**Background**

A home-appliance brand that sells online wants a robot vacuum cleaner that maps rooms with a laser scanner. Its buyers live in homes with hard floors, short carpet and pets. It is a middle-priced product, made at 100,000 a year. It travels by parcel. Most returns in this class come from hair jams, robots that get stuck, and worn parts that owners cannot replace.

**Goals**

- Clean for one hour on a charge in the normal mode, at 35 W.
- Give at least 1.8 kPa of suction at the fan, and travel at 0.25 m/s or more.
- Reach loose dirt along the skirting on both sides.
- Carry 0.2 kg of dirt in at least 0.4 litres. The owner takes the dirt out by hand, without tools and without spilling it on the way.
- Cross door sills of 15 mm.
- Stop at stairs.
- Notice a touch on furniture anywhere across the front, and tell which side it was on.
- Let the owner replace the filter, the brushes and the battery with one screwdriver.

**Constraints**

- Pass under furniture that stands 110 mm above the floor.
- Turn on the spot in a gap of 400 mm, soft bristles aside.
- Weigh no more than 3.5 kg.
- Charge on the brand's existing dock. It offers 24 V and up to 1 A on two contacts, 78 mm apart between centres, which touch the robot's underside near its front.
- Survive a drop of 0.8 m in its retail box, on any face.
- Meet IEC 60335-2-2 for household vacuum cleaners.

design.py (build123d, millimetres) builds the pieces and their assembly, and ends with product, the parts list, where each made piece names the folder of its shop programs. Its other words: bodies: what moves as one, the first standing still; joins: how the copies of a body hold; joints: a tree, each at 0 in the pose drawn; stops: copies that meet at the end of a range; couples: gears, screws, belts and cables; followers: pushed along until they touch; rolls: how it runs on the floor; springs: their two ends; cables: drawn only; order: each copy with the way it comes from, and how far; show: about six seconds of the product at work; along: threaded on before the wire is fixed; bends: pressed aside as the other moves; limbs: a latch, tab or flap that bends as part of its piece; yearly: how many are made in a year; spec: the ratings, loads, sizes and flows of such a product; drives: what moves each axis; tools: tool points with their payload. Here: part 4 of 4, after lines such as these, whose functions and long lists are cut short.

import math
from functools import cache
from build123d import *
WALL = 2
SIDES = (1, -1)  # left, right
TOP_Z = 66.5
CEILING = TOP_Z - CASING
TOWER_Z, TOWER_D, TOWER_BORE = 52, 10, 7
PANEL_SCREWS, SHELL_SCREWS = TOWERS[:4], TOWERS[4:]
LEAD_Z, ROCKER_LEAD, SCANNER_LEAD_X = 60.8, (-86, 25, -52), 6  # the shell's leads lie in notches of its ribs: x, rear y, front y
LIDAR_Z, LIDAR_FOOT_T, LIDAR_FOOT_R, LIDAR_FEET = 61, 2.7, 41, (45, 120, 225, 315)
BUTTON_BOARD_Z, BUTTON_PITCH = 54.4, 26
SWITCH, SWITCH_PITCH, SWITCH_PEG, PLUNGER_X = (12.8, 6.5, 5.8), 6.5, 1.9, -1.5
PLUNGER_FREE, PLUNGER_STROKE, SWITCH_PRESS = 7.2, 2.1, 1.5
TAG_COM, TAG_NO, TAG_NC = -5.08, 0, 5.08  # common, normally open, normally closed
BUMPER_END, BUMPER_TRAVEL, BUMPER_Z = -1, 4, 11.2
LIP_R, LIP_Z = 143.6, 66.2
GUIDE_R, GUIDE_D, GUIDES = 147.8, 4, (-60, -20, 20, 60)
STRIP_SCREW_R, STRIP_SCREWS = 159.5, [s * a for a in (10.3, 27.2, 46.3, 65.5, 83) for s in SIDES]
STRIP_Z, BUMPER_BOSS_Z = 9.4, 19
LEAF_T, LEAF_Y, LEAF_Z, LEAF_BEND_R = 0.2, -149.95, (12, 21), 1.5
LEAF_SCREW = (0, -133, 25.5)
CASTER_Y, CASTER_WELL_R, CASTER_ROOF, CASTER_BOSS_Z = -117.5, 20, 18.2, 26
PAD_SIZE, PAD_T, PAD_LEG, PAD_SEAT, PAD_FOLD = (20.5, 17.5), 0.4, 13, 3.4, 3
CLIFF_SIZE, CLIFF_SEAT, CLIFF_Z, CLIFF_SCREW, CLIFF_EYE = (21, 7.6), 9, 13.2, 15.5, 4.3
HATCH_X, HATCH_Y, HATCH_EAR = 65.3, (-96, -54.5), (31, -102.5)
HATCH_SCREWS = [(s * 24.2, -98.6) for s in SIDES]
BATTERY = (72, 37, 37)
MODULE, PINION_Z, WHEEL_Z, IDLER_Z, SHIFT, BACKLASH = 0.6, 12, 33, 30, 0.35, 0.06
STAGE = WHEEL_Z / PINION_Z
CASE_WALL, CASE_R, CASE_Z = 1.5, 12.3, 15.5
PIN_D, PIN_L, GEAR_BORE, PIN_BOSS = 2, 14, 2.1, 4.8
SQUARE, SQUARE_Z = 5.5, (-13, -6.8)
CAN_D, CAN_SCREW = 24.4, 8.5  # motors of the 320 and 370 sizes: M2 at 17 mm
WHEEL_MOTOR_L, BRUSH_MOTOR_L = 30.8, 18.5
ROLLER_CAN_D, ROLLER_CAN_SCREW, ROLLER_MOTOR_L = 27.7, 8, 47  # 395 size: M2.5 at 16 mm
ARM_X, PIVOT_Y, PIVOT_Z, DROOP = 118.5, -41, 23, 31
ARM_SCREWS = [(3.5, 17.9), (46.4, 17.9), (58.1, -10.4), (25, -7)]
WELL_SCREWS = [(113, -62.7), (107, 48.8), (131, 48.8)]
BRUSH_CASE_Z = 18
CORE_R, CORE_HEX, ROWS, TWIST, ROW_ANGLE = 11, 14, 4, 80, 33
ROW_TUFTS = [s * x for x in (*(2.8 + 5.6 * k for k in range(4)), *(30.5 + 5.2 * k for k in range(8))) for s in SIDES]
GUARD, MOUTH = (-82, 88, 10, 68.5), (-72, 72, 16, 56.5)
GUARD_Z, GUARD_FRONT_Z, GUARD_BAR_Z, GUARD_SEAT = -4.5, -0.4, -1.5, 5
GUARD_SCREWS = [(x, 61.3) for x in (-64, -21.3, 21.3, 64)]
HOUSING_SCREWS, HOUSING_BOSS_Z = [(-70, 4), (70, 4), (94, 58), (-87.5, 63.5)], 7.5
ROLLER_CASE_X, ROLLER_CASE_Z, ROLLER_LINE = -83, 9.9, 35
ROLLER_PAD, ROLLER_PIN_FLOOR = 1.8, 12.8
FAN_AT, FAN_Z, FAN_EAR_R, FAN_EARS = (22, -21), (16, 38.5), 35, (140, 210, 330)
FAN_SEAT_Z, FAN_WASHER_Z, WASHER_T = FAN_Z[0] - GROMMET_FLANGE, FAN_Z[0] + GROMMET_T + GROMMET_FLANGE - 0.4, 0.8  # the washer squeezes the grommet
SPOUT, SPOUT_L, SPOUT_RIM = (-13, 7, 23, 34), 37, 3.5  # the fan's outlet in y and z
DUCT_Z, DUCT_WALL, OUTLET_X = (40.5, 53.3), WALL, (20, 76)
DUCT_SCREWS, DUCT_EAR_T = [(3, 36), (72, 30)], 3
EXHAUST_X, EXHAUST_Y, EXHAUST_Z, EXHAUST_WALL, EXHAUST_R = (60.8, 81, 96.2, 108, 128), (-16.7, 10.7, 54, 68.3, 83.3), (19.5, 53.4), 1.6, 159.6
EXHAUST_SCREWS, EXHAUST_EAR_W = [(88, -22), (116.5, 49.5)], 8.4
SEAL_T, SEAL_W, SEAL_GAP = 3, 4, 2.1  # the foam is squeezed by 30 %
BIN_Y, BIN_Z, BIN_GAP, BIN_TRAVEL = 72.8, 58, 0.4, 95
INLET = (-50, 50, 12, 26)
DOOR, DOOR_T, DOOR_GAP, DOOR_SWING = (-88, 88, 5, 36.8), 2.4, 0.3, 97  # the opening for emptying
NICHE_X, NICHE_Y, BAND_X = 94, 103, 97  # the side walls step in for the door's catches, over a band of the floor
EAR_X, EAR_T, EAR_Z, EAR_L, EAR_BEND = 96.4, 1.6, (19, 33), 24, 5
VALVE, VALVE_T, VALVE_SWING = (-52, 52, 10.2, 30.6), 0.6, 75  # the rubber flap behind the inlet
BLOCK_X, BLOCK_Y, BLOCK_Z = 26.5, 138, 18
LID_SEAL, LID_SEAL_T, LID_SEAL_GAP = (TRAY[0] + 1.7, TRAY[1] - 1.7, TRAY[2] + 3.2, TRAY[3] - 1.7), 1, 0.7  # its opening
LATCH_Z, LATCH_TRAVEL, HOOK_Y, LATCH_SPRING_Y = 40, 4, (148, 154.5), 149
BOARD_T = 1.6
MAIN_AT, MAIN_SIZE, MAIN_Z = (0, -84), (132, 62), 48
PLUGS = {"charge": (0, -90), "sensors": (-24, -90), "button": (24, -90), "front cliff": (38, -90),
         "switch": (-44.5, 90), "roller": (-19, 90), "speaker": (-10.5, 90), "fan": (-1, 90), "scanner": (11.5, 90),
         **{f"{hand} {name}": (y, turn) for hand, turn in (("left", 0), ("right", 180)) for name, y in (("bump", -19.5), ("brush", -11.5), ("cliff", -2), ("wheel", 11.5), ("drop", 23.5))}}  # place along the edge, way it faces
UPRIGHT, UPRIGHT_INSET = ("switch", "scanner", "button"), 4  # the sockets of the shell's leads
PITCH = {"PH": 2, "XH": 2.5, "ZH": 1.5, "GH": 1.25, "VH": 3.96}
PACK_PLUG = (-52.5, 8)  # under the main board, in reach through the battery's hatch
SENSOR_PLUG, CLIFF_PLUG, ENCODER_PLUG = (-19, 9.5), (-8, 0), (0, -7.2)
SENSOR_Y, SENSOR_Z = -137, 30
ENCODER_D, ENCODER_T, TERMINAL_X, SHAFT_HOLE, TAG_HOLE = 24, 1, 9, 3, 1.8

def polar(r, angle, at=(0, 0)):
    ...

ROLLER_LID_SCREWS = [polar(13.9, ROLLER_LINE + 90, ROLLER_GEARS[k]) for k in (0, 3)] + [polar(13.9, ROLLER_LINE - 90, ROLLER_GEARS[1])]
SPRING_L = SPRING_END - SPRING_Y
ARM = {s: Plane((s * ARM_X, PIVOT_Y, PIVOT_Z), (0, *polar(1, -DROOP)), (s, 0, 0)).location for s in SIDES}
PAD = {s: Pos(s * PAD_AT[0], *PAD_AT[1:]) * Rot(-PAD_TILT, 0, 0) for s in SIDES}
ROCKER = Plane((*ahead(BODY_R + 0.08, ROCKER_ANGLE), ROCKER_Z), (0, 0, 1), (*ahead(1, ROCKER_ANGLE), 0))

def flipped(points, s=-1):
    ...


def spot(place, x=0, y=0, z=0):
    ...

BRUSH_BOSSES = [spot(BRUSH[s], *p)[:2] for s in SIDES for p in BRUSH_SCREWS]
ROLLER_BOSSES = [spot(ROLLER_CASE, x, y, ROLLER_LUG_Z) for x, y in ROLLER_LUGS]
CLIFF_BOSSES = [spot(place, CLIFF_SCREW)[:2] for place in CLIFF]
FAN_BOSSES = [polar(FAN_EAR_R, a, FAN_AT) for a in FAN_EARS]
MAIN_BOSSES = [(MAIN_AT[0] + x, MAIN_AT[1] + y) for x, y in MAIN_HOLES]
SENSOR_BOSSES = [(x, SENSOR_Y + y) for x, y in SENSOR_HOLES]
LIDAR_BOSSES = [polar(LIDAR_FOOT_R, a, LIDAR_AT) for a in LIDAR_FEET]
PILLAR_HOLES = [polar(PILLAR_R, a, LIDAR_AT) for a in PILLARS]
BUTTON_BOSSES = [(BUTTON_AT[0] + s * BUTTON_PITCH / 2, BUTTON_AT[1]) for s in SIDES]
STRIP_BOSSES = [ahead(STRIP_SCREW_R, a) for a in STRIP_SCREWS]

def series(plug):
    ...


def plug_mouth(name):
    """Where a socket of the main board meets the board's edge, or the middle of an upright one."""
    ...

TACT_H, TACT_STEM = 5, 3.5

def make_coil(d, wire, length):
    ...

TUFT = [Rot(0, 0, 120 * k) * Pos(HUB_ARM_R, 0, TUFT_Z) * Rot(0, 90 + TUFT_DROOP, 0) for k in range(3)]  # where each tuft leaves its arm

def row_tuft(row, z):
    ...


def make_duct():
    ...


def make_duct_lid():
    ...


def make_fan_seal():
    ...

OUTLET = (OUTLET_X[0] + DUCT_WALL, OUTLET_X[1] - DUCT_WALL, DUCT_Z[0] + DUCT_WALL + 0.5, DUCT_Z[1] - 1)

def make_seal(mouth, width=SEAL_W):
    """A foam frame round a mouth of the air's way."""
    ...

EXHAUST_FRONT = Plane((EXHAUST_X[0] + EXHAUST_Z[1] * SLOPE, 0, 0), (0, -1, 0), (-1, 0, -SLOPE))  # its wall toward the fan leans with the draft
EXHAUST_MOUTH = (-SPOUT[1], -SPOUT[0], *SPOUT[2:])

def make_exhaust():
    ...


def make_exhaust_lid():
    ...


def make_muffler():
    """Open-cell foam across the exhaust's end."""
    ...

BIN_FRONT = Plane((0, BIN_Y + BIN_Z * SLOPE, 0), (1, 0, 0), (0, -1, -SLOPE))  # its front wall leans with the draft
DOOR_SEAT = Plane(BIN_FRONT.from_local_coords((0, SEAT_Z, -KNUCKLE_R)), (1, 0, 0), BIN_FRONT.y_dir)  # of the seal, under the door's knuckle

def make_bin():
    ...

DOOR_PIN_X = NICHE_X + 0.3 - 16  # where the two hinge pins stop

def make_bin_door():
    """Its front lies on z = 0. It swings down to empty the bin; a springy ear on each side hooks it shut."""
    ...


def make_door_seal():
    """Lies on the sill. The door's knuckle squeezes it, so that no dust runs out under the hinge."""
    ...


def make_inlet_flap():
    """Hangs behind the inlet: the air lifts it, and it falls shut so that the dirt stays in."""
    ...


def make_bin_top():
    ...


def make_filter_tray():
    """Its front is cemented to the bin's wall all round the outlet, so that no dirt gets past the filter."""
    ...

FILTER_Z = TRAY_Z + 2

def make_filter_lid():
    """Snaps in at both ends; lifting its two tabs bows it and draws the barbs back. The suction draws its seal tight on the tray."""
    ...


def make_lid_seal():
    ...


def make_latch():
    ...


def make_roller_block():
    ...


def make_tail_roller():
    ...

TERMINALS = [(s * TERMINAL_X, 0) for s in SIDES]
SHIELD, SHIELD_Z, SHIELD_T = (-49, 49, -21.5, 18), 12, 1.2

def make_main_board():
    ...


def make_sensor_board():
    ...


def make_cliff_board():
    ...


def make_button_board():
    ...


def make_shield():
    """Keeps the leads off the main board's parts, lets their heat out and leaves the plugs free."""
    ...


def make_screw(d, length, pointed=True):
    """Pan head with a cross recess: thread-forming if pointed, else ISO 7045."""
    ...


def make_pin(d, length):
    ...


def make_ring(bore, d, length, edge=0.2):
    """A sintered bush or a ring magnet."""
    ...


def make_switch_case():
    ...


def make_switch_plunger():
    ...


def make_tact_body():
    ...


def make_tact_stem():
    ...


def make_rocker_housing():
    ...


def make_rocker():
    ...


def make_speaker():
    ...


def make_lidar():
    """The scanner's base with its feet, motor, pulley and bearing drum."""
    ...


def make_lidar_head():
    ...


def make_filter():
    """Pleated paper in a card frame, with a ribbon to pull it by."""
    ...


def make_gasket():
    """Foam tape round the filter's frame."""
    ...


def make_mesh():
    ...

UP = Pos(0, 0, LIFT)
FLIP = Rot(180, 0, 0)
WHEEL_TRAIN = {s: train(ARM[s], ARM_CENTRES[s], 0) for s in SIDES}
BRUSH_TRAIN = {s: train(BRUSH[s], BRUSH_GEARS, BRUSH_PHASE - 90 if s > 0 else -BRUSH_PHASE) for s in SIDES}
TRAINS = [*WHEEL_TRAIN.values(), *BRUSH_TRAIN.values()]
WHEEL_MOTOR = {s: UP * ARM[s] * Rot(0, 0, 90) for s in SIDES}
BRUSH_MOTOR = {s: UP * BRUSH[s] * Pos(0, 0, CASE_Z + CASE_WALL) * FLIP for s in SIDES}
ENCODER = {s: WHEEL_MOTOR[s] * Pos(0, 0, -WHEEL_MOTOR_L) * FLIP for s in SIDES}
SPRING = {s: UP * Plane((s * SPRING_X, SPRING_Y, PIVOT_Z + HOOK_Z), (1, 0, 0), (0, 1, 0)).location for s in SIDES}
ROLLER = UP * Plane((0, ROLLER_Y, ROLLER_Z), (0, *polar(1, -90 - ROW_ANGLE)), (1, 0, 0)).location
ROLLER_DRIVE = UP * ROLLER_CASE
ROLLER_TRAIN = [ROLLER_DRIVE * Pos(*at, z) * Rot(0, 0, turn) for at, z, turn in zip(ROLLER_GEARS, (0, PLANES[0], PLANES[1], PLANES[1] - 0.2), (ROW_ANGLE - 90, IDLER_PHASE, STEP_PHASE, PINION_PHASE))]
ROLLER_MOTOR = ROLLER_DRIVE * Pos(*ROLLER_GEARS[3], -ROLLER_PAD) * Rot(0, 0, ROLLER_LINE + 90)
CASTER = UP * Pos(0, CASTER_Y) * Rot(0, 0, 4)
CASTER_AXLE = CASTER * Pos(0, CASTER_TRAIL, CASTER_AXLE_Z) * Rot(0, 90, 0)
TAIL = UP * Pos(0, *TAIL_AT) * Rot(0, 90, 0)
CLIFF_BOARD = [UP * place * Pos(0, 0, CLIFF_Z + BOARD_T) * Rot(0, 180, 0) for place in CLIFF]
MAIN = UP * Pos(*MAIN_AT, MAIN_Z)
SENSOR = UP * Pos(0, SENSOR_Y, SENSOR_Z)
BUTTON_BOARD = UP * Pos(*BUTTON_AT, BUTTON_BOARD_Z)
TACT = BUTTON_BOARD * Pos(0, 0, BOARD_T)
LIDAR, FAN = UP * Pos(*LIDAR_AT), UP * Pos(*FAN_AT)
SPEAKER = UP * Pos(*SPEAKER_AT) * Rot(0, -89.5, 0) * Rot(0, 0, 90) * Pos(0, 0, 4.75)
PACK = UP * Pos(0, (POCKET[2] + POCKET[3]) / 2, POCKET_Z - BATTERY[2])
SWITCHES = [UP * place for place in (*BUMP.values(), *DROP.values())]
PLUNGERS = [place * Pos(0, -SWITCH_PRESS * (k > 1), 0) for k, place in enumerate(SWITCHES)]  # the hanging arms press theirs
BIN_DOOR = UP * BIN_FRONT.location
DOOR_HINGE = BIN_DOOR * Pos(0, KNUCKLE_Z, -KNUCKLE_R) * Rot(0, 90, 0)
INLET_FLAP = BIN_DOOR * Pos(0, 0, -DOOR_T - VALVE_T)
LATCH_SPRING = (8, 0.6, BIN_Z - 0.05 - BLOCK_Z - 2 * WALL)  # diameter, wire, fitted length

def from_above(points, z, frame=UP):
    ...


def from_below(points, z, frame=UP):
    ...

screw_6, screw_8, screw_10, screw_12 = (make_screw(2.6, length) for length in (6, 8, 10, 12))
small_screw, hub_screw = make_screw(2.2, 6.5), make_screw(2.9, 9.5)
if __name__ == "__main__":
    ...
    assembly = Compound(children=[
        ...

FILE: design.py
        *[place * make_ring(3.2, 9, WASHER_T, 0.1) for place in from_above(FAN_BOSSES, FAN_WASHER_Z)],  # Fan washer
        FAN * Pos(0, 0, DUCT_Z[0] - SEAL_T) * make_fan_seal(),  # Fan seal-1
        UP * make_duct(),  # Duct-1
        UP * make_duct_lid(),  # Duct lid-1
        UP * make_exhaust(),  # Exhaust-1
        UP * make_exhaust_lid(),  # Exhaust lid-1
        UP * EXHAUST_FRONT.location * make_seal(EXHAUST_MOUTH, SPOUT_RIM),  # Exhaust seal-1
        UP * Plane.YZ.offset(EXHAUST_X[4] + 0.5).location * make_muffler(),  # Muffler-1
        LIDAR * make_lidar(),  # Scanner base-1
        LIDAR * make_lidar_head(),  # Scanner head-1
        UP * make_bin(),  # Bin-1
        UP * make_bin_top(),  # Bin top-1
        UP * make_filter_tray(),  # Filter tray-1
        UP * make_filter_lid(),  # Filter lid-1
        UP * Pos(0, 0, BIN_Z + LID_SEAL_GAP - LID_SEAL_T) * make_lid_seal(),  # Lid seal-1
        UP * Pos(0, 0, FILTER_Z - 0.4) * make_mesh(),  # Mesh-1
        UP * Pos(0, 0, FILTER_Z) * make_filter(),  # Filter-1
        UP * Pos(0, 0, FILTER_Z + 1) * make_gasket(),  # Filter gasket-1
        UP * DOOR_SEAT.location * make_door_seal(),  # Door seal-1
        BIN_DOOR * make_bin_door(),  # Bin door-1
        *[DOOR_HINGE * place * Pos(0, 0, DOOR_PIN_X) * make_pin(PIN_D, 16) for place in (Pos(), FLIP)],  # Door pin
        INLET_FLAP * make_inlet_flap(),  # Inlet flap-1
        UP * BIN_FRONT.offset(SEAL_GAP - SEAL_T).location * make_seal(INLET),  # Inlet seal-1
        UP * BIN_FRONT.location * make_seal(OUTLET),  # Outlet seal-1
        UP * make_latch(),  # Bin latch-1
        UP * Pos(0, LATCH_SPRING_Y, BLOCK_Z + WALL) * make_coil(*LATCH_SPRING),  # Latch spring-1
        UP * make_roller_block(),  # Roller block-1
        TAIL * make_tail_roller(),  # Tail roller-1
        TAIL * Pos(0, 0, -8) * make_pin(PIN_D, 16),  # Tail pin-1
        MAIN * make_main_board(),  # Main board-1
        MAIN * Pos(0, 0, BOARD_T) * make_shield(),  # Board shield-1
        SENSOR * make_sensor_board(),  # Sensor board-1
        *[place * make_cliff_board() for place in CLIFF_BOARD],  # Cliff board
        BUTTON_BOARD * make_button_board(),  # Button board-1
        TACT * make_tact_body(),  # Start switch-1
        TACT * make_tact_stem(),  # Start switch stem-1
        *[place * make_switch_case() for place in SWITCHES],  # Microswitch
        *[place * make_switch_plunger() for place in PLUNGERS],  # Microswitch plunger
        UP * ROCKER.location * make_rocker_housing(),  # Power switch-1
        UP * ROCKER.location * make_rocker(),  # Power rocker-1
        SPEAKER * make_speaker(),  # Speaker-1
        *[place * screw_10 for place in from_below(SHELL_SCREWS, TOWER_Z - WALL)],  # Shell screw
        *[place * screw_12 for place in from_below(PANEL_SCREWS, TOWER_Z - WALL)],  # Panel screw
        *[place * screw_8 for place in from_below(PILLAR_HOLES, CEILING)],  # Turret screw
        *[place * screw_8 for place in from_below(LIDAR_BOSSES, LIDAR_Z - LIDAR_FOOT_T)],  # Scanner screw
        *[place * small_screw for place in from_below(BUTTON_BOSSES, BUTTON_BOARD_Z)],  # Button screw
        *[place * small_screw for place in from_below(STRIP_BOSSES, STRIP_Z)],  # Strip screw
        *[place * screw_8 for place in from_below(HATCH_SCREWS, 0.9)],  # Hatch screw
        *[place * small_screw for place in from_below(GUARD_SCREWS, GUARD_Z + 1.7)],  # Guard screw
        UP * Pos(*LEAF_SCREW) * Pos(0, 0, LEAF_T) * screw_6,  # Leaf screw-1
        *[place * small_screw for place in from_above(CLIFF_BOSSES, CLIFF_Z + BOARD_T)],  # Cliff screw
        *[place * screw_8 for place in from_above(WELL_SCREWS + flipped(WELL_SCREWS), PIVOT_Z + WALL)],  # Housing screw
        *[place * small_screw for s in SIDES for place in from_above([(x, s * y) for x, y in ARM_SCREWS], CASE_Z + CASE_WALL, UP * ARM[s])],  # Arm screw
        *[place * screw_10 for place in from_above(BRUSH_BOSSES, BRUSH_CASE_Z + CASE_Z + CASE_WALL)],  # Brush case screw
        *[places[4] * Pos(0, 0, SQUARE_Z[0] - CASE_WALL) * FLIP * hub_screw for places in TRAINS],  # Hub screw
        *[motor * Pos(s * CAN_SCREW, 0, CASE_WALL) * make_screw(2, 4, False) for motor in (*WHEEL_MOTOR.values(), *BRUSH_MOTOR.values()) for s in SIDES],  # Motor screw
        *[ROLLER_MOTOR * Pos(s * ROLLER_CAN_SCREW, 0, ROLLER_PAD + CASE_WALL) * make_screw(2.5, 6, False) for s in SIDES],  # Roller motor screw
        *[place * small_screw for place in from_above(ROLLER_LID_SCREWS, ROLLER_CASE_Z + CASE_WALL, ROLLER_DRIVE)],  # Roller lid screw
        *[UP * Pos(*p) * Pos(0, 0, WALL - 0.05) * screw_8 for p in ROLLER_BOSSES],  # Roller case screw
        *[place * screw_8 for place in from_above(HOUSING_SCREWS, HOUSING_BOSS_Z + WALL)],  # Tunnel screw
        *[place * screw_10 for place in from_above(FAN_BOSSES, FAN_WASHER_Z + WASHER_T)],  # Fan screw
        *[place * screw_8 for place in from_above(DUCT_SCREWS, DUCT_Z[0] + DUCT_EAR_T)],  # Duct screw
        *[place * screw_8 for place in from_above(EXHAUST_SCREWS, EXHAUST_Z[0] + WALL)],  # Exhaust screw
        *[place * screw_8 for place in from_above(MAIN_BOSSES, MAIN_Z + BOARD_T + SHIELD_T)],  # Main board screw
        *[place * screw_8 for place in from_above(SENSOR_BOSSES, SENSOR_Z + BOARD_T)],  # Sensor board screw
    ])


# ---------------------------------------------------------------- product
DARK, WHITE, BLACK, TURQUOISE, SMOKED = "#4a4c52 plastic", "#ececf0 plastic", "#1e1e20 plastic", "#25a9b8 plastic", "#9a9b9f plastic"
NATURAL, POM, NYLON, FILLED = "#f1eee4 plastic", "acetal (POM)", "PA6", "PA6-GF30"
UPWARD, DOWNWARD, LEFT, FORWARD = [0, 0, 1], [0, 0, -1], [1, 0, 0], [0, -1, 0]
HANDS = {1: "left", -1: "right"}
RIGHT, REARWARD = [-1, 0, 0], [0, 1, 0]


def made(material, finish, *names, **words):
    return {name: {"folder": name.lower().replace(" ", "_"), "material": material, "finish": finish, **words} for name in names}


def bought(what, *names, **words):
    return {name: {"bought": what, **words} for name in names}


def motor(what, can, rotor, grams, shaft, pitch, thread, lead):
    threads = [{"male": False, "d": thread, "pitch": lead, "from": [s * pitch, 0, 0], "to": [s * pitch, 0, -4]} for s in SIDES]
    return bought(what, can, material="steel", finish="zinc steel", grams=grams, threads=threads) | bought(what, rotor, material="steel", finish="steel", grams=shaft)


def copies(name, *numbers):
    """Copies by their numbers; a single number counts from one up to it, two give a span."""
    return [f"{name}-{k}" for k in range(numbers[0] if len(numbers) > 1 else 1, numbers[-1] + 1)]


def share(name, each, n):
    """The copies that fall to the nth of several like units."""
    return copies(name, each * (n - 1) + 1, each * n)


def way(place, x=0, y=0, z=1):
    return [round(b - a, 6) for a, b in zip(spot(place), spot(place, x, y, z))]


def hinge(name, on, place, **words):
    return {"name": name, "type": "hinge", "on": on, "moves": name, "at": spot(place), "axis": way(place), **words}


def slide(name, on, at, axis, span, **words):
    return {"name": name, "type": "slide", "on": on, "moves": name, "at": at, "axis": axis, "range": span, **words}


def put(names, side=UPWARD, travel=30, **words):
    return {"put": [names] if isinstance(names, str) else names, "from": side, "travel": travel, **words}


def group(name, first, *steps):
    return {"group": name, "steps": [{"put": [first] if isinstance(first, str) else first}, *steps]}


pieces = {
    **made("ABS", DARK, "Chassis", "Battery hatch"),
    **made("ABS", "#3a3b3f plastic", "Bumper strip"),
    **made("PC-ABS", WHITE, "Shell", "Top panel", "Turret cap", "Button", "Bumper"),
    **made("PC", "#38383a plastic", "Window", "Cliff lens"),
    **made("ABS", TURQUOISE, "Caster body", "Guard", "Roller core", "Ramp"),
    **made(NYLON, TURQUOISE, "Brush hub"),
    **made(POM, TURQUOISE, "Drive end", "Idle end", "Bearing cap"),
    **made("ABS", BLACK, "Front frame", "Left wheel housing", "Right wheel housing", "Wheel hub", "Roller housing", "Duct", "Duct lid", "Exhaust", "Exhaust lid"),
    **made(FILLED, "#2c2d30 plastic", "Left arm", "Right arm", "Left arm lid", "Right arm lid", "Roller case", "Roller lid", "Brush case", "Brush lid"),
    **made(POM, "#303032 plastic", "Caster wheel", "Tail roller"),
    **made(POM, NATURAL, "First gear", "Third gear", "Roller gear"),
    **made(NYLON, NATURAL, "Motor pinion", "Roller pinion", "Second gear", "Idler"),
    **made(FILLED, NATURAL, "Output gear"),
    **made("PC", SMOKED, "Bin", "Bin top", "Bin door", "Filter tray", "Filter lid"),
    **made("ABS", "#c4c6c9 plastic", "Roller block"),
    **made(POM, "#c4c6c9 plastic", "Bin latch"),
    **made("PP", "#dfe4df plastic", "Board shield"),
    **made("rubber NR", "#66676a rubber", "Tyre"),
    **made("rubber NBR", "#2e2e30 rubber", "Buffer", "Inlet flap"),
    **made("TPE", "#2e2e30 rubber", "Scraper", "Flap"),
    **made("foam", "black foam", "Battery pad", "Fan seal", "Inlet seal", "Outlet seal", "Lid seal", "Door seal", "Exhaust seal", "Muffler"),
    **made("felt", "grey felt", "Felt washer"),
    **made("brass C260", "nickel", "Charging pad", set=True),
    **made("stainless spring steel 301", "stainless steel", "Leaf spring", flexible=True),
    **made("stainless steel 304", "stainless steel", "Guard wire"),
    **made("cold-heading steel C10C", "zinc steel", "Caster stem"),
    **made("spring steel", "zinc steel", "Suspension spring"),
    **made("stainless steel 304", "stainless steel", "Latch spring"),
    **made("FR4", "green", "Main board", "Button board", "Encoder board"),
    **made("FR4", "black", "Sensor board", "Cliff board"),
    **motor("small brushed DC motor 370, 12 V, 6000 rpm, 0.02 N m and 1.3 A at stall, double shaft, knurled in front", "Wheel motor", "Wheel rotor", 52, 1.2, CAN_SCREW, 2, 0.4),
    **motor("small brushed DC motor 320, 12 V, 9500 rpm, 0.006 N m and 0.7 A at stall, knurled shaft", "Brush motor", "Brush rotor", 28, 0.5, CAN_SCREW, 2, 0.4),
    **motor("brushed DC motor 395, 14.4 V 13 W, 10500 rpm, 0.08 N m and 6 A at stall, knurled shaft", "Roller motor", "Roller rotor", 100, 1.8, ROLLER_CAN_SCREW, 2.5, 0.45),
    **bought("brushless fan motor with centrifugal impeller and volute, 14.4 V 25 W, 22000 rpm, 2 kPa, with driver and speed output", "Fan", material="PBT", finish=BLACK, grams=120),
    **bought("brushless fan motor with centrifugal impeller and volute, 14.4 V 25 W, 22000 rpm, 2 kPa, with driver and speed output", "Impeller", material="PBT", finish=BLACK, grams=25),
    **bought("360 degree laser scanner 5 V 2 W with its motor and belt", "Scanner base", material="ABS", finish=BLACK, grams=120),
    **bought("360 degree laser scanner 5 V 2 W with its motor and belt", "Scanner head", material="ABS", finish=BLACK, grams=60),
    **bought("lithium-ion battery pack 4S 18650, 14.4 V 2600 mAh, with protection board and thermistor", "Battery", material="lithium cells", finish="#1f6fd6 plastic", grams=200),
    **bought("long-stroke snap-action switch 12.8 x 6.5 x 5.8 with solder tags, 1 A 30 V", "Microswitch", material="pbt", finish="black plastic", grams=0.5),
    **bought("long-stroke snap-action switch 12.8 x 6.5 x 5.8 with solder tags, 1 A 30 V", "Microswitch plunger", material="pbt", finish="red plastic", grams=0.01),
    **bought("tactile switch 6 x 6 x 5, surface mount, 1.6 N", "Start switch", material="pa6", finish="black plastic", grams=0.25),
    **bought("tactile switch 6 x 6 x 5, surface mount, 1.6 N", "Start switch stem", material="pom", finish="grey plastic", grams=0.03),

    **bought("snap-in rocker switch KCD11, 15 x 10.5 for a 2.5 wall, 3 A", "Power switch", material="pa66", finish="black plastic", grams=1.4),
    **bought("snap-in rocker switch KCD11, 15 x 10.5 for a 2.5 wall, 3 A", "Power rocker", material="pa66", finish="black plastic", grams=0.5),
    **bought("mylar-cone loudspeaker 28 mm, 8 ohm, 0.5 W", "Speaker", material="zinc steel", finish="zinc steel", grams=5.5),
    **bought("ring magnet 6 x 2 x 3, magnetised across, neodymium", "Encoder magnet", material="neodymium magnet", finish="nickel", grams=0.57),
    **bought("sintered bronze bush 8 x 12 x 8", "Output bush", material="sintered bronze", finish="bronze", grams=3.3),
    **bought("sintered bronze bush 10 x 13 x 4", "Drive bush", material="sintered bronze", finish="bronze", grams=1.4),
    **bought("rubber grommet for an 8 mm hole, 8 x 5, 1.5 mm panel", "Fan grommet", material="rubber", finish="black rubber", grams=0.5, flexible=True),
    **bought("large washer ISO7093 M3, 9 x 0.8", "Fan washer", material="steel", finish="zinc steel", grams=0.35),
    **bought("sintered bronze bush 4 x 8 x 4", "Lid bush", material="sintered bronze", finish="bronze", grams=1),
    **bought("sintered bronze bush 3 x 6 x 4", "Cap bush", material="sintered bronze", finish="bronze", grams=0.56),
    **bought("bundle of 95 nylon bristles 0.2, 64 long", "Side tuft", material="nylon", finish=BLACK, grams=0.5, flexible=True),
    **bought("bundle of nylon bristles, 12 long", "Roller tuft", material="nylon", finish=BLACK, grams=0.04),
    **bought("pleated HEPA filter 150 x 40 x 10 with a pull ribbon", "Filter", material="paper", finish="white", grams=15),
    **bought("self-adhesive foam tape 2 x 8", "Filter gasket", material="foam", finish="black foam", grams=0.6),
    **bought("nylon filter mesh 152 x 43", "Mesh", material="nylon", finish="light grey", grams=1),
    **bought("ISO2338 2x14", "Arm pin", "Axle pin", "Brush pin", "Case pin"),
    **bought("ISO2338 2x16", "Tail pin", "Door pin"),
    **bought("ISO2338 2.5x24", "Caster axle"),
    **bought("ISO2338 3x16", "Roller pin"),
    **bought("DIN6799 3.2", "Caster clip"),
    **bought("TAPPING 2.6x12", "Panel screw"),
    **bought("TAPPING 2.6x10", "Shell screw", "Brush case screw", "Fan screw"),
    **bought("TAPPING 2.6x8", "Turret screw", "Scanner screw", "Duct screw", "Hatch screw", "Housing screw", "Roller case screw", "Exhaust screw", "Main board screw", "Sensor board screw", "Tunnel screw"),
    **bought("TAPPING 2.6x6", "Leaf screw"),
    **bought("TAPPING 2.2x6.5", "Button screw", "Cliff screw", "Arm screw", "Roller lid screw"),
    **bought("TAPPING 2.2x6.5", "Strip screw", "Guard screw", finish="blackened steel"),
    **bought("TAPPING 2.9x9.5", "Hub screw"),
    **bought("ISO7045 M2x4", "Motor screw"),  # with a thread-locking patch
    **bought("ISO7045 M2.5x6", "Roller motor screw"),  # with a thread-locking patch
}

ROLLER_TUFTS = copies("Roller tuft", ROWS * len(ROW_TUFTS))
bodies = {
    "chassis": ["Chassis-1"],
    "bumper": ["Bumper-1", "Window-1", "Buffer-1", "Bumper strip-1", *copies("Strip screw", len(STRIP_SCREWS))],
    "caster": ["Caster body-1", "Caster stem-1", "Caster clip-1", "Caster axle-1"],
    "caster wheel": ["Caster wheel-1"],
    "roller": ["Roller core-1", "Drive end-1", "Idle end-1", "Roller pin-1", "Roller gear-1", "Flap-1", *ROLLER_TUFTS],
    "roller idler": ["Idler-1"],
    "roller gear": ["Third gear-5"],
    "roller rotor": ["Roller rotor-1", "Roller pinion-1"],
    "fan": ["Impeller-1"],
    "scanner": ["Scanner head-1"],
    "bin": ["Bin-1", "Bin top-1", "Filter tray-1", "Filter lid-1", "Lid seal-1", "Mesh-1", "Filter-1", "Filter gasket-1", "Outlet seal-1", "Door seal-1", "Roller block-1", "Tail pin-1", "Latch spring-1"],
    "bin door": ["Bin door-1", "Inlet flap-1", *copies("Door pin", 2)],
    "bin latch": ["Bin latch-1"],
    "tail roller": ["Tail roller-1"],
    "start button": ["Button-1", "Start switch stem-1"],
    "power switch": ["Power rocker-1"],
}
joints = [
    slide("bumper", "chassis", spot(UP, 0, -GUIDE_R, LIP_Z), [0, 1, 0], [0, BUMPER_TRAVEL]),  # its pockets also let it shift 2 to each side and yaw; the joint is the straight stroke
    hinge("caster", "chassis", CASTER * Pos(0, 0, CASTER_ROOF + 4)),
    hinge("caster wheel", "caster", CASTER_AXLE),
    hinge("roller", "chassis", ROLLER),
    hinge("roller idler", "chassis", ROLLER_TRAIN[1] * FLIP),
    hinge("roller gear", "chassis", ROLLER_TRAIN[2] * FLIP),
    hinge("roller rotor", "chassis", ROLLER_TRAIN[3] * FLIP),
    hinge("fan", "chassis", FAN * Pos(0, 0, FAN_Z[0])),
    hinge("scanner", "chassis", LIDAR * Pos(0, 0, TOP_Z)),
    slide("bin", "chassis", spot(UP, 0, 100, BIN_Z), [0, 1, 0], [0, BIN_TRAVEL], comes_out=True, after={"bin latch": LATCH_TRAVEL}),
    slide("bin latch", "bin", spot(UP, 0, LATCH_SPRING_Y, LATCH_Z), DOWNWARD, [0, LATCH_TRAVEL]),
    hinge("bin door", "bin", DOOR_HINGE, range=[0, DOOR_SWING], holds_by=["Bin door-1", "Bin-1"], after={"bin latch": LATCH_TRAVEL, "bin": BIN_TRAVEL, "left door catch": EAR_BEND, "right door catch": EAR_BEND}),
    hinge("tail roller", "bin", TAIL),
    slide("start button", "chassis", spot(TACT, z=TACT_H), DOWNWARD, [0, 0.25]),
    hinge("power switch", "chassis", UP * ROCKER.location * Pos(0, 0, 0.75) * Rot(-90, 0, 0), range=[0, 22], holds_by=["Power switch-1", "Power rocker-1"]),
]
limbs = [
    *[{"name": f"{HANDS[s]} door catch", "of": "Bin door-1", "box": [[min(s * NICHE_X, s * 100), EAR_Z[0] - 1, -EAR_L - 1], [max(s * NICHE_X, s * 100), EAR_Z[1] + 1, -DOOR_T - 0.1]],
       "at": spot(BIN_DOOR, s * (EAR_X + EAR_T / 2), sum(EAR_Z) / 2, -DOOR_T), "axis": way(BIN_DOOR, 0, -s, 0), "range": [0, EAR_BEND]} for s in SIDES],
    {"name": "inlet flap", "of": "Inlet flap-1", "box": [[VALVE[0] - 1, VALVE[2] - 1, -1], [VALVE[1] + 1, INLET[3] + 0.5, VALVE_T + 1]],
     "at": spot(INLET_FLAP, 0, INLET[3] + 0.5, VALVE_T / 2), "axis": LEFT, "range": [0, VALVE_SWING]},
]
couples = [
    {"follows": "roller idler", "drive": "roller", "ratio": -WHEEL_Z / IDLER_Z, "between": ["Idler-1", "Roller gear-1"]},
    {"follows": "roller gear", "drive": "roller idler", "ratio": -IDLER_Z / PINION_Z, "between": ["Third gear-5", "Idler-1"]},
    {"follows": "roller rotor", "drive": "roller gear", "ratio": -STAGE, "between": ["Roller pinion-1", "Third gear-5"]},
]
drives = [
    {"joint": "roller", "by": ["Roller motor-1", "Roller rotor-1"], "rated": 0.065, "peak": 0.25, "speed": 6600},
    {"joint": "fan", "by": ["Fan-1", "Impeller-1"], "rated": 0.008, "peak": 0.02, "speed": 132000},
    {"joint": "scanner", "by": ["Scanner base-1", "Scanner head-1"], "rated": 0.005, "peak": 0.015, "speed": 1800},
]
joins = [
    ["Window-1", "Bumper-1", "glue"], ["Buffer-1", "Bumper-1", "glue"], ["Battery pad-1", "Battery hatch-1", "glue"], ["Speaker-1", "Chassis-1", "glue"],
    *[[name, "Chassis-1", "glue"] for name in copies("Cliff lens", 3) + copies("Microswitch", 2)],
    *[[name, "Chassis-1", "stake"] for name in copies("Charging pad", 2)],  # their two legs are folded over
    ["Caster stem-1", "Caster body-1", "press"], ["Caster axle-1", "Caster body-1", "snap"], ["Caster clip-1", "Caster stem-1", "snap"],
    ["Drive end-1", "Roller core-1", "press"], ["Idle end-1", "Roller core-1", "press"], ["Roller pin-1", "Idle end-1", "press"], ["Cap bush-1", "Bearing cap-1", "press"],
    ["Flap-1", "Roller core-1", "overmould"],
    *[[name, "Roller core-1", "press"] for name in ROLLER_TUFTS],  # each tuft is driven in with a staple that bites into the wall of its hole
    ["Roller pinion-1", "Roller rotor-1", "press"], ["Lid bush-1", "Roller lid-1", "press"], ["Drive bush-1", "Roller case-1", "press"],
    *[[name, "Roller lid-1", "press"] for name in copies("Case pin", 2)],
    *[[name, "Guard-1", "glue"] for name in copies("Guard wire", 2)], ["Guard-1", "Chassis-1", "snap"],
    ["Duct lid-1", "Duct-1", "weld"], ["Exhaust lid-1", "Exhaust-1", "weld"], ["Bin top-1", "Bin-1", "weld"],  # by ultrasound; the ridges that melt are not drawn
    ["Fan seal-1", "Duct-1", "glue"], ["Roller block-1", "Bin-1", "glue"], ["Inlet seal-1", "Chassis-1", "glue"], ["Outlet seal-1", "Bin-1", "glue"],
    ["Filter gasket-1", "Filter-1", "glue"], ["Lid seal-1", "Filter lid-1", "glue"], ["Filter lid-1", "Bin top-1", "snap"], ["Filter tray-1", "Bin top-1", "glue"], ["Filter tray-1", "Bin-1", "glue"],
    ["Door seal-1", "Bin-1", "glue"], ["Inlet flap-1", "Bin door-1", "glue"], *[[name, "Bin door-1", "glue"] for name in copies("Door pin", 2)],
    ["Exhaust seal-1", "Exhaust-1", "glue"], ["Muffler-1", "Exhaust-1", "glue"],
    ["Start switch-1", "Button board-1", "solder"], ["Power switch-1", "Shell-1", "snap"],
]
stops = [
    {"joint": "bumper", "at": 0, "between": ["Bumper-1", "Shell-1"]}, {"joint": "bumper", "at": BUMPER_TRAVEL, "between": ["Bumper-1", "Shell-1"]},
    {"joint": "bin latch", "at": 0, "between": ["Bin latch-1", "Bin top-1"]}, {"joint": "bin latch", "at": LATCH_TRAVEL, "between": ["Bin latch-1", "Bin-1"]},
    *[{"joint": "bin door", "at": at, "between": ["Bin door-1", "Bin-1"]} for at in (0, DOOR_SWING)],
]
springs = [{"copy": "Latch spring-1", "from": ["bin", spot(UP, 0, LATCH_SPRING_Y, BLOCK_Z + WALL)], "to": ["bin latch", spot(UP, 0, LATCH_SPRING_Y, BLOCK_Z + WALL + LATCH_SPRING[2])]}]
bends = [["Leaf spring-1", name] for name in ("Bumper-1", "Strip screw-1", "Strip screw-2")]  # its arms touch only the two bosses round these screws
followers, wheel_steps, brush_steps, last_steps = [], [], [], []


def gearing(name, on, n, places):
    """Bodies, hinges and couples of the nth four-stage gear train, from its output back to its rotor."""
    gears = [f"{piece}-{n}" for piece in ("Motor pinion", "First gear", "Second gear", "Third gear", "Output gear")]
    names = [f"{name} rotor", f"{name} gear 1", f"{name} gear 2", f"{name} gear 3", name]
    for k in range(4, -1, -1):
        bodies[names[k]] = [gears[k]]
        joints.append(hinge(names[k], on, places[k]))
        if k < 4:
            couples.append({"follows": names[k], "drive": names[k + 1], "ratio": -STAGE, "between": gears[k:k + 2]})
    return gears


for n, s in enumerate(SIDES, 1):
    hand, outward, inward = HANDS[s], [s, 0, 0], [-s, 0, 0]
    arm, lid, housing = (f"{hand.title()} {piece}-1" for piece in ("arm", "arm lid", "wheel housing"))
    swing, wheel, brush = f"{hand} suspension", f"{hand} wheel", f"{hand} brush"
    # wheel module
    can, rotor, encoder, magnet, hub, tyre, spring = (f"{piece}-{n}" for piece in ("Wheel motor", "Wheel rotor", "Encoder board", "Encoder magnet", "Wheel hub", "Tyre", "Suspension spring"))
    pins, bush, axle_pin = share("Arm pin", 3, n), f"Output bush-{n}", f"Axle pin-{n}"
    bodies[swing] = [arm, lid, can, encoder, bush, axle_pin, *pins, *share("Arm screw", len(ARM_SCREWS), n), *share("Motor screw", 2, n)]
    joints.append({**hinge(swing, "chassis", UP * ARM[s], range=[0, DROOP]), "axis": LEFT})
    gears = gearing(wheel, swing, n, WHEEL_TRAIN[s])
    bodies[wheel] += [hub, tyre, f"Hub screw-{n}"]
    bodies[f"{wheel} rotor"] += [rotor, magnet]
    drives.append({"joint": wheel, "by": [can, rotor], "rated": 0.13, "peak": 0.5, "speed": 540})
    stops += [{"joint": swing, "at": at, "between": [arm, housing]} for at in (0, DROOP)]
    springs.append({"copy": spring, "from": [swing, spot(SPRING[s])], "to": ["chassis", spot(SPRING[s], z=SPRING_L)]})
    joins += [[gears[0], rotor, "press"], [magnet, rotor, "glue"], [encoder, can, "solder"], [bush, arm, "press"], [axle_pin, lid, "press"],
              [tyre, hub, "press"],  # stretched over the rim, and keyed to it
              [f"Microswitch-{n + 2}", housing, "glue"], *[[pin, arm, "press"] for pin in pins]]
    wheel_steps += [
        group(f"{hand} wheel module", arm, put(bush, inward), put(pins, outward),
              group(f"{hand} wheel motor", [can, rotor], put(encoder, inward), put(magnet, inward)), put(f"@{hand} wheel motor", inward, 45),
              put(share("Motor screw", 2, n), outward), *[put(gear, outward, 35) for gear in gears[::-1]],
              group(f"{hand} arm lid", lid, put(axle_pin, inward)), put(f"@{hand} arm lid", outward), put(share("Arm screw", len(ARM_SCREWS), n), outward),
              group(f"{hand} wheel", hub, put(tyre, inward)), put(f"@{hand} wheel", inward, 45), put(f"Hub screw-{n}", inward)),
        put(f"@{hand} wheel module", travel=100),
        group(f"{hand} housing", housing, put([f"Microswitch-{n + 2}", f"Microswitch plunger-{n + 2}"])), put(f"@{hand} housing", travel=50),
        put(share("Housing screw", 3, n), travel=50), put(spring),
    ]
    # side brush
    can, rotor, case, lid, hub, felt = (f"{piece}-{n}" for piece in ("Brush motor", "Brush rotor", "Brush case", "Brush lid", "Brush hub", "Felt washer"))
    pins, bush, tufts = share("Brush pin", 3, n), f"Output bush-{n + 2}", share("Side tuft", 3, n)
    gears = gearing(brush, "chassis", n + 2, BRUSH_TRAIN[s])
    bodies[brush] += [hub, felt, f"Hub screw-{n + 2}", *tufts]
    bodies[f"{brush} rotor"].append(rotor)
    drives.append({"joint": brush, "by": [can, rotor], "rated": 0.04, "peak": 0.2, "speed": 900})
    joins += [[gears[0], rotor, "press"], [bush, case, "press"], *[[pin, case, "press"] for pin in pins],
              *[[tuft, hub, "press"] for tuft in tufts]]  # stapled, like the roller's
    brush_steps += [
        group(f"{hand} brush drive", case, put(bush, DOWNWARD), put(pins), *[put(gear, travel=35) for gear in gears[:0:-1]],
              group(f"{hand} brush motor", lid, put([can, rotor]), put(share("Motor screw", 2, n + 2), DOWNWARD), put(gears[0], DOWNWARD)), put(f"@{hand} brush motor")),
        put(f"@{hand} brush drive", travel=70), put(share("Brush case screw", 3, n), travel=40),
    ]
    last_steps += [
        put(felt, DOWNWARD), group(f"{hand} brush", hub, *[put(tuft, way(BRUSH_TRAIN[s][4] * place), 12) for tuft, place in zip(tufts, TUFT)]), put(f"@{hand} brush", DOWNWARD), put(f"Hub screw-{n + 2}", DOWNWARD),
    ]

for n, name in enumerate(("left bump switch", "right bump switch", "left drop switch", "right drop switch"), 1):
    pressed, plunger = SWITCH_PRESS * (n > 2), f"Microswitch plunger-{n}"
    bodies[name] = [plunger]
    joints.append(slide(name, "chassis", spot(PLUNGERS[n - 1], PLUNGER_X, PLUNGER_FREE, SWITCH[2] / 2), way(PLUNGERS[n - 1], 0, -1, 0), [-pressed, PLUNGER_STROKE - pressed]))
    followers.append({"joint": name, "between": [plunger, ("Bumper-1", "Bumper-1", "Left arm-1", "Right arm-1")[n - 1]], "toward": -1})

order = [
    {"put": ["Chassis-1"]},
    put(copies("Charging pad", 2), way(PAD[1], z=-1)), put(copies("Cliff lens", 3), DOWNWARD),
    put(copies("Cliff board", 3), travel=60), put(copies("Cliff screw", 3), travel=60), put("Speaker-1", travel=60),
    *[put([f"Microswitch-{n}", f"Microswitch plunger-{n}"], travel=60) for n in (1, 2)],
    group("caster", "Caster body-1", put("Caster stem-1", DOWNWARD, 40), group("caster wheel", "Caster wheel-1", put("Caster axle-1", way(CASTER_AXLE))), put("@caster wheel", DOWNWARD)),
    put("@caster", DOWNWARD, 40), put("Caster clip-1", way(CASTER, -1, 0, 0), 12),
    put("Leaf spring-1", travel=50), put("Leaf screw-1", travel=50),
    put("Roller housing-1", travel=60), put(copies("Tunnel screw", 4), travel=60),
    group("roller drive", "Roller lid-1", put("Lid bush-1", LEFT), put(copies("Case pin", 2), LEFT), *[put(gear, LEFT) for gear in ("Third gear-5", "Idler-1", "Roller gear-1")],
          group("roller case", "Roller case-1", put("Drive bush-1", LEFT), put(["Roller motor-1", "Roller rotor-1"], LEFT), put(copies("Roller motor screw", 2), RIGHT), put("Roller pinion-1", RIGHT)),
          put("@roller case", LEFT), put(copies("Roller lid screw", 3), RIGHT)),
    put("@roller drive", travel=70), put(copies("Roller case screw", 2), travel=60),
    *brush_steps, *wheel_steps,
    group("fan", ["Fan-1", "Impeller-1"], *[put(name, way(Rot(0, 0, a), 1, 0, 0), 14) for name, a in zip(copies("Fan grommet", 3), FAN_EARS)]), put("@fan", travel=60), put(copies("Fan washer", 3), travel=50), put(copies("Fan screw", 3), travel=50),
    group("exhaust", "Exhaust-1", put("Muffler-1", travel=40), put("Exhaust lid-1"), put("Exhaust seal-1", RIGHT)), put("@exhaust", path=[[1, 0, 0], [0, 0, 60]]), put(copies("Exhaust screw", 2), travel=50),
    group("duct", "Duct-1", put("Duct lid-1"), put("Fan seal-1", DOWNWARD)), put("@duct"), put(copies("Duct screw", 2)),
    put("Sensor board-1"), put(copies("Sensor board screw", 2)), put("Main board-1"), put("Board shield-1"), put(copies("Main board screw", 4)), put("Front frame-1", travel=40),
    group("bin", "Bin-1", put("Latch spring-1", travel=45), put("Bin latch-1"), put("Bin top-1"),
          group("roller block", "Roller block-1", group("tail roller", "Tail roller-1", put("Tail pin-1", LEFT)), put("@tail roller")), put("@roller block", DOWNWARD),
          put("Outlet seal-1", FORWARD), put("Filter tray-1", travel=35), put("Mesh-1", travel=35), group("filter", "Filter-1", put("Filter gasket-1")), put("@filter", travel=35),
          group("filter lid", "Filter lid-1", put("Lid seal-1", DOWNWARD)), put("@filter lid"), put("Door seal-1", FORWARD),
          group("door", "Bin door-1", put("Inlet flap-1", REARWARD)), put("@door", FORWARD, 35), put("Door pin-1", LEFT), put("Door pin-2", RIGHT)),
    put("Inlet seal-1", REARWARD, 100), put("@bin", REARWARD, 100),
    group("top", "Shell-1", put("Turret cap-1"), put(copies("Turret screw", 3), DOWNWARD, 60),
          put(["Scanner base-1", "Scanner head-1"], DOWNWARD, 80), put(copies("Scanner screw", 4), DOWNWARD, 60),
          put("Button-1", DOWNWARD, 60), group("button board", "Button board-1", put(["Start switch-1", "Start switch stem-1"])), put("@button board", DOWNWARD, 60), put(copies("Button screw", 2), DOWNWARD, 50),
          put(["Power switch-1", "Power rocker-1"], way(ROCKER.location))),
    put("@top", travel=70), put(copies("Shell screw", len(SHELL_SCREWS)), DOWNWARD, 70),  # now its three leads are plugged in through the service windows
    group("bumper", "Bumper-1", put("Window-1", REARWARD, 40), put("Buffer-1", FORWARD)), put("@bumper", path=[[0, 0, 2.6], [0, -170, 0]]),  # it loads the leaf spring as it comes from the front
    put("Top panel-1", travel=40), put(copies("Panel screw", len(PANEL_SCREWS)), DOWNWARD, 70),
    put("Bumper strip-1", DOWNWARD, 8), put(copies("Strip screw", len(STRIP_SCREWS)), DOWNWARD, 12),
    group("roller", "Roller core-1", {"put": ["Flap-1"], "in_place": "poured"}, *[put(name, way(ROLLER * row_tuft(k // len(ROW_TUFTS), ROW_TUFTS[k % len(ROW_TUFTS)])), 12) for k, name in enumerate(ROLLER_TUFTS)],
          put("Drive end-1", RIGHT), put("Idle end-1", LEFT), put("Roller pin-1", LEFT), group("bearing cap", "Bearing cap-1", put("Cap bush-1", RIGHT)), put("@bearing cap", LEFT)),
    put("@roller", path=[[5.2, 0, 0], [0, 0, -45]]),
    group("guard", "Guard-1", put("Scraper-1"), put("Ramp-1"), put(copies("Guard screw", 4), DOWNWARD), put(copies("Guard wire", 2), DOWNWARD)),
    put("@guard", [0, 0.6, -0.8], 40, turn={"at": spot(UP, 0, GUARD[2], 1), "axis": LEFT, "angle": -25}),
    put("Battery-1", DOWNWARD, 50),
    group("hatch", "Battery hatch-1", put("Battery pad-1")), put("@hatch", [0, -0.8, -0.6], 30, turn={"at": spot(UP, 0, HATCH_Y[1], 1), "axis": LEFT, "angle": 25}), put(copies("Hatch screw", 2), DOWNWARD),
    *last_steps,
]


RED_WIRE, BLACK_WIRE = "#c0281e plastic", "black plastic"
CORES = {"r": RED_WIRE, "k": BLACK_WIRE, "y": "#d9b23a plastic", "w": "white plastic", "g": "#2f8f4e plastic", "b": "#2a5fc0 plastic"}


def socket(plug):
    """Where the wires end in a socket of the main board, the way its pins lie, and the way in."""
    if plug == "battery":
        return Vector(spot(MAIN, *PACK_PLUG, -5)), Vector(REARWARD), Vector(UPWARD)
    turn = PLUGS[plug][1]
    if plug in UPRIGHT:
        return Vector(spot(MAIN, *plug_mouth(plug), BOARD_T + 3)), Vector(*polar(1, turn + 90)), Vector(DOWNWARD)
    depth = 6 if series(plug) == "XH" else 3  # from the mouth to the crimp
    return Vector(spot(MAIN, *polar(-depth, turn, plug_mouth(plug)), BOARD_T + 2.5)), Vector(*polar(1, turn + 90)), Vector(*polar(-1, turn))


def lead(d, finish, start, leaving, points, plug, pin=0, body="chassis", aside=(0, 0)):
    """A wire from a terminal, through points of the chassis, into a socket of the main board.
    pin counts pitches from the middle of the socket; aside is its place in a bundle."""
    end, across, entering = socket(plug)
    stops = [Vector(start), *(Vector(spot(UP, *p)) for p in points), end]
    ways = [w.normalized() for w in (Vector(leaving), *((b - a).normalized() + (c - b).normalized() for a, b, c in zip(stops, stops[1:], stops[2:])), entering)]
    through = [end + across * pin * PITCH[series(plug)]]
    for stop, along in zip(stops[-2::-1], ways[-2::-1]):
        across = (across - along * across.dot(along)).normalized()
        through.insert(0, stop + across * aside[0] + across.cross(along) * aside[1])
    return {"d": d, "finish": finish, "through": [[body if k == 0 else "chassis", [round(v, 2) for v in p], [round(v, 3) for v in w]] for k, (p, w) in enumerate(zip(through, ways))]}


def loom(d, colours, start, leaving, points, plug, body="chassis"):
    """A bundle with one wire for each pin of its socket."""
    count = len(colours)
    ring = [polar(0.52 * d / math.sin(math.pi / count), 360 * (k + 0.25) / count) for k in range(count)]
    return [lead(d, CORES[colour], start, leaving, points, plug, k - (count - 1) / 2, body, aside) for k, (colour, aside) in enumerate(zip(colours, sorted(ring)))]


def pair(d, terminals, leaving, points, plug, apart=(0, 1, 0)):
    """A red and a black wire, side by side from two terminals."""
    return [lead(d, finish, start, leaving, [tuple(Vector(p) + Vector(apart) * s * 0.55 * d) for p in points], plug, math.copysign(0.5, Vector(apart).dot(socket(plug)[1])) * s)
            for s, finish, start in zip(SIDES, (RED_WIRE, BLACK_WIRE), terminals)]


def tags(place, x_values):
    return [spot(place, x, -4.6, SWITCH[2] / 2) for x in x_values]


def motor_tags(place, length):
    return [spot(place, x, y, -length - 2.4) for x, y in TERMINALS]


# Electrics. Every lead is plugged into the main board; the wires are drawn without their plugs
# Plugs:  two plugs are alike only where their pins are: signal leads end in ZH, the charging lead in a three-way PH with an empty middle.
# Rails:  PACK   14.4 V (12 to 16.8; it sags to 11.5 on a sill), 4S pack with protection and thermistor, 10 A fuse; the battery lead has a 10 A plug and goes in from the hatch.
#         VBAT   PACK behind a 45 A P-channel switch, 3.5 A running, 8.3 A with every drive at its limit: motors and encoders.
#                The rocker switch holds its gate: switching off cuts every drive.
#         DOCK   24 V 1 A from the two charging pads; the right one is plus.
#         FEED   DOCK or VBAT, each through a diode, so that the logic runs on the dock with a flat pack: charger and 5 V converter.
#                The charger is a chip of its own: it wakes a flat pack with a trickle, then gives 1 A up to 16.8 V, and stops by the thermistor.
#         +5V    step-down converter from FEED, 2 A, off below 10.4 V at the pack: scanner, audio amplifier.
#         +3V3   regulator from +5V, 0.4 A running, 0.8 A peak: motor processor, Linux module for map and Wi-Fi, gyroscope, infrared boards.
# Drives: wheels         one DRV8871 bridge each, limited to 0.85 A, braked by shorting; two Hall latches each; six-core wheel leads.
#         side brushes   one low-side MOSFET each with a flywheel diode and a shunt, 0.7 A stalled; brush leads.
#         roller         a DRV8870 bridge that limits itself to 2.75 A and is off while the processor is in reset; roller lead.
#         fan            its own driver on VBAT, 1.8 A; speed command and speed output; four-core fan lead.
#         scanner        +5V, motor speed, and serial data to the Linux module; five-core scanner lead.
# Inputs: two bump switches and two wheel-drop switches, which stop the wheels, as does a blow on the turret that the accelerometer feels;
#         three cliff boards, read with the lamp on and off; the sensor board with three wall sensors and two dock receivers;
#         start button with two lamps; speaker. Each has its own lead.
cables = [
    *loom(1.9, "kwr", spot(PACK, -BATTERY[0] / 2, 0, 8), RIGHT, [(-45, -75.5, 14), (-52, -76, 25)], "battery"),
    *loom(1.1, "rkby", spot(FAN, -18, 0, FAN_Z[0] - 8), RIGHT, [(-8, -22, 11), (-13, -24, 24), (-11, -29, 43), (-3, -43, 51.5)], "fan"),
    *loom(0.9, "rkwgb", spot(LIDAR, -6, -31.5, LIDAR_Z - 7), FORWARD, [(-5, -18, 54.5), (1, -30, 59.5), (SCANNER_LEAD_X, -40, LEAD_Z), (SCANNER_LEAD_X, -46, LEAD_Z), (10, -54.5, 60)], "scanner"),
    *loom(0.8, "rkywwwgg", spot(SENSOR, *SENSOR_PLUG, BOARD_T + 3), UPWARD, [(-22, -124, 47)], "sensors"),
    *loom(0.7, "rkywb", spot(BUTTON_BOARD, 0, 0, -3), DOWNWARD, [(6, -124, 45), (17, -122, 47), (23, -121, 56), (24, -116, 61.5)], "button"),
    *loom(0.7, "rywk", spot(CLIFF_BOARD[0], *CLIFF_PLUG, -3), UPWARD, [(11, -138, 25), (21, -125, 25), (35, -119, 29), (39, -122, 44)], "front cliff"),
    *pair(1.3, motor_tags(ROLLER_MOTOR, ROLLER_MOTOR_L), LEFT, [(-22, -14, 44), (-19, -36, 51)], "roller", (1, 0, 0)),
    *pair(0.9, [spot(SPEAKER, s * 1.5, -10.7, -2.3) for s in SIDES], UPWARD, [(-126, 64, 53.5), (-92, 44, 54), (-64, 4, 55), (-32, -22, 54), (-12, -42, 52.5)], "speaker", (0.7, 0.7, 0)),
]
lead_x, lead_rear, lead_front = ROCKER_LEAD
notched = [(-140, lead_rear), (-134, lead_rear), (-116, lead_rear), (-96, lead_rear), (lead_x, 14), (lead_x, 10), (lead_x, -14), (lead_x, -44), (-77, lead_front), (-68, lead_front), (-56, lead_front)]
cables += pair(0.9, [spot(UP * ROCKER.location, x, 0, -15) for x in (5, 0)], REARWARD, [(-146, 31, 42), (-146, 28, 55), *[(x, y, LEAD_Z) for x, y in notched], (-47.5, -55, 60)], "switch", (0.7, 0.7, 0.7))
for n, s in enumerate(SIDES):
    hand, inward = HANDS[s], [-s, 0, 0]
    contact = (TAG_COM, TAG_NO)[::-s]  # every switch closes when it is pressed
    cables += [
        *loom(0.9, "bgrkyw", spot(ENCODER[s], 0, ENCODER_PLUG[1] - 1, ENCODER_T + 2), way(ENCODER[s], 0, -1, 0), flipped([(86, -58, 37), (86, -63, 48), (77, -71, 53)], s), f"{hand} wheel", body=f"{hand} suspension"),
        *loom(0.7, "rywk", spot(CLIFF_BOARD[n + 1], *CLIFF_PLUG, -3), UPWARD, flipped([(123, -73, 38), (108, -70, 50), (88, -74, 55), (76, -85, 53)], s), f"{hand} cliff"),
        lead(1.3, (BLACK_WIRE, RED_WIRE)[n], spot(UP * PAD[s], -s * (PAD_SIZE[0] + PAD_FOLD) / 2, 0, PAD_SEAT + PAD_T), UPWARD, flipped([(26, -118.5, 30), (12, -119, 41), (2, -121, 49.5)], s), "charge", s),
        *pair(1.1, motor_tags(BRUSH_MOTOR[s], BRUSH_MOTOR_L), inward, flipped([(83, -94, 55.5), (73, -95.5, 52.5)], s), f"{hand} brush"),
        *pair(0.9, tags(SWITCHES[n], contact), way(SWITCHES[n], 0, -1, 0.5), flipped([(71, -110, 25), (74, -106, 42), (71, -103.5, 50.5)], s), f"{hand} bump"),
        *pair(0.9, tags(SWITCHES[n + 2], contact), [-s, 0.5, 1], flipped([(108, -22, 55), (92, -38, 55), (78, -58, 53)], s), f"{hand} drop"),
    ]


def working(seconds):
    return {"left brush": -270 * seconds, "right brush": 270 * seconds, "roller": 540 * seconds, "scanner": 360 * seconds, "fan": -900 * seconds}


product = {
    "name": "Robot vacuum cleaner with laser scanner",
    "yearly": 100000,
    "pieces": pieces,
    "bodies": bodies,
    "joins": joins,
    "joints": joints,
    "limbs": limbs,
    "stops": stops,
    "couples": couples,
    "followers": followers,
    "drives": drives,
    "tools": [{"on": "Bin-1", "at": spot(UP, 0, 105, 15), "payload_kg": 0.2}],  # a bin full of dirt
    "springs": springs,
    "bends": bends,
    "rolls": {"along": FORWARD, "wheels": [["left wheel", "Tyre-1"], ["right wheel", "Tyre-2"]]},
    "cables": cables,
    "order": order,
    "show": [
        {"move": {"left suspension": DROOP, "right suspension": DROOP}, "seconds": 0.8},
        {"move": {"left suspension": 12, "right suspension": 12, "start button": 0.25}, "seconds": 0.8},
        {"move": {"start button": 0, "roll": 330, "caster wheel": 1800, **working(3)}, "seconds": 3, "steady": True},
        {"move": {"bumper": BUMPER_TRAVEL, **working(3.5)}, "seconds": 0.5, "steady": True},
        {"move": {"bumper": 0, "roll": 210, "caster": 180, "caster wheel": 2520, **working(4.5)}, "seconds": 1, "steady": True},
    ],
    "spec": {
        "grams": 3000,
        "size": [330, 330, None], "volts": 14.4, "watts": 35, "run_hours": 1,  # in the normal mode; about 50 W at full suction on carpet
        "flows": [{"of": "air", "in": spot(UP, 0, 64, 20), "out": spot(UP, 0, 100, 20), "open": {"inlet flap": VALVE_SWING}, "bore": 12},  # from the roller into the bin
                  {"of": "air", "in": spot(UP, 48, 100, 50), "out": spot(FAN, 8, 0, FAN_Z[1] - 2), "bore": 8},  # from behind the filter to the fan
                  {"of": "air", "in": spot(FAN, SPOUT_L - 6, 18, 28), "out": spot(UP, EXHAUST_X[4] - 4, 66, 36), "bore": 8}],  # from the fan to the muffler
    },
}
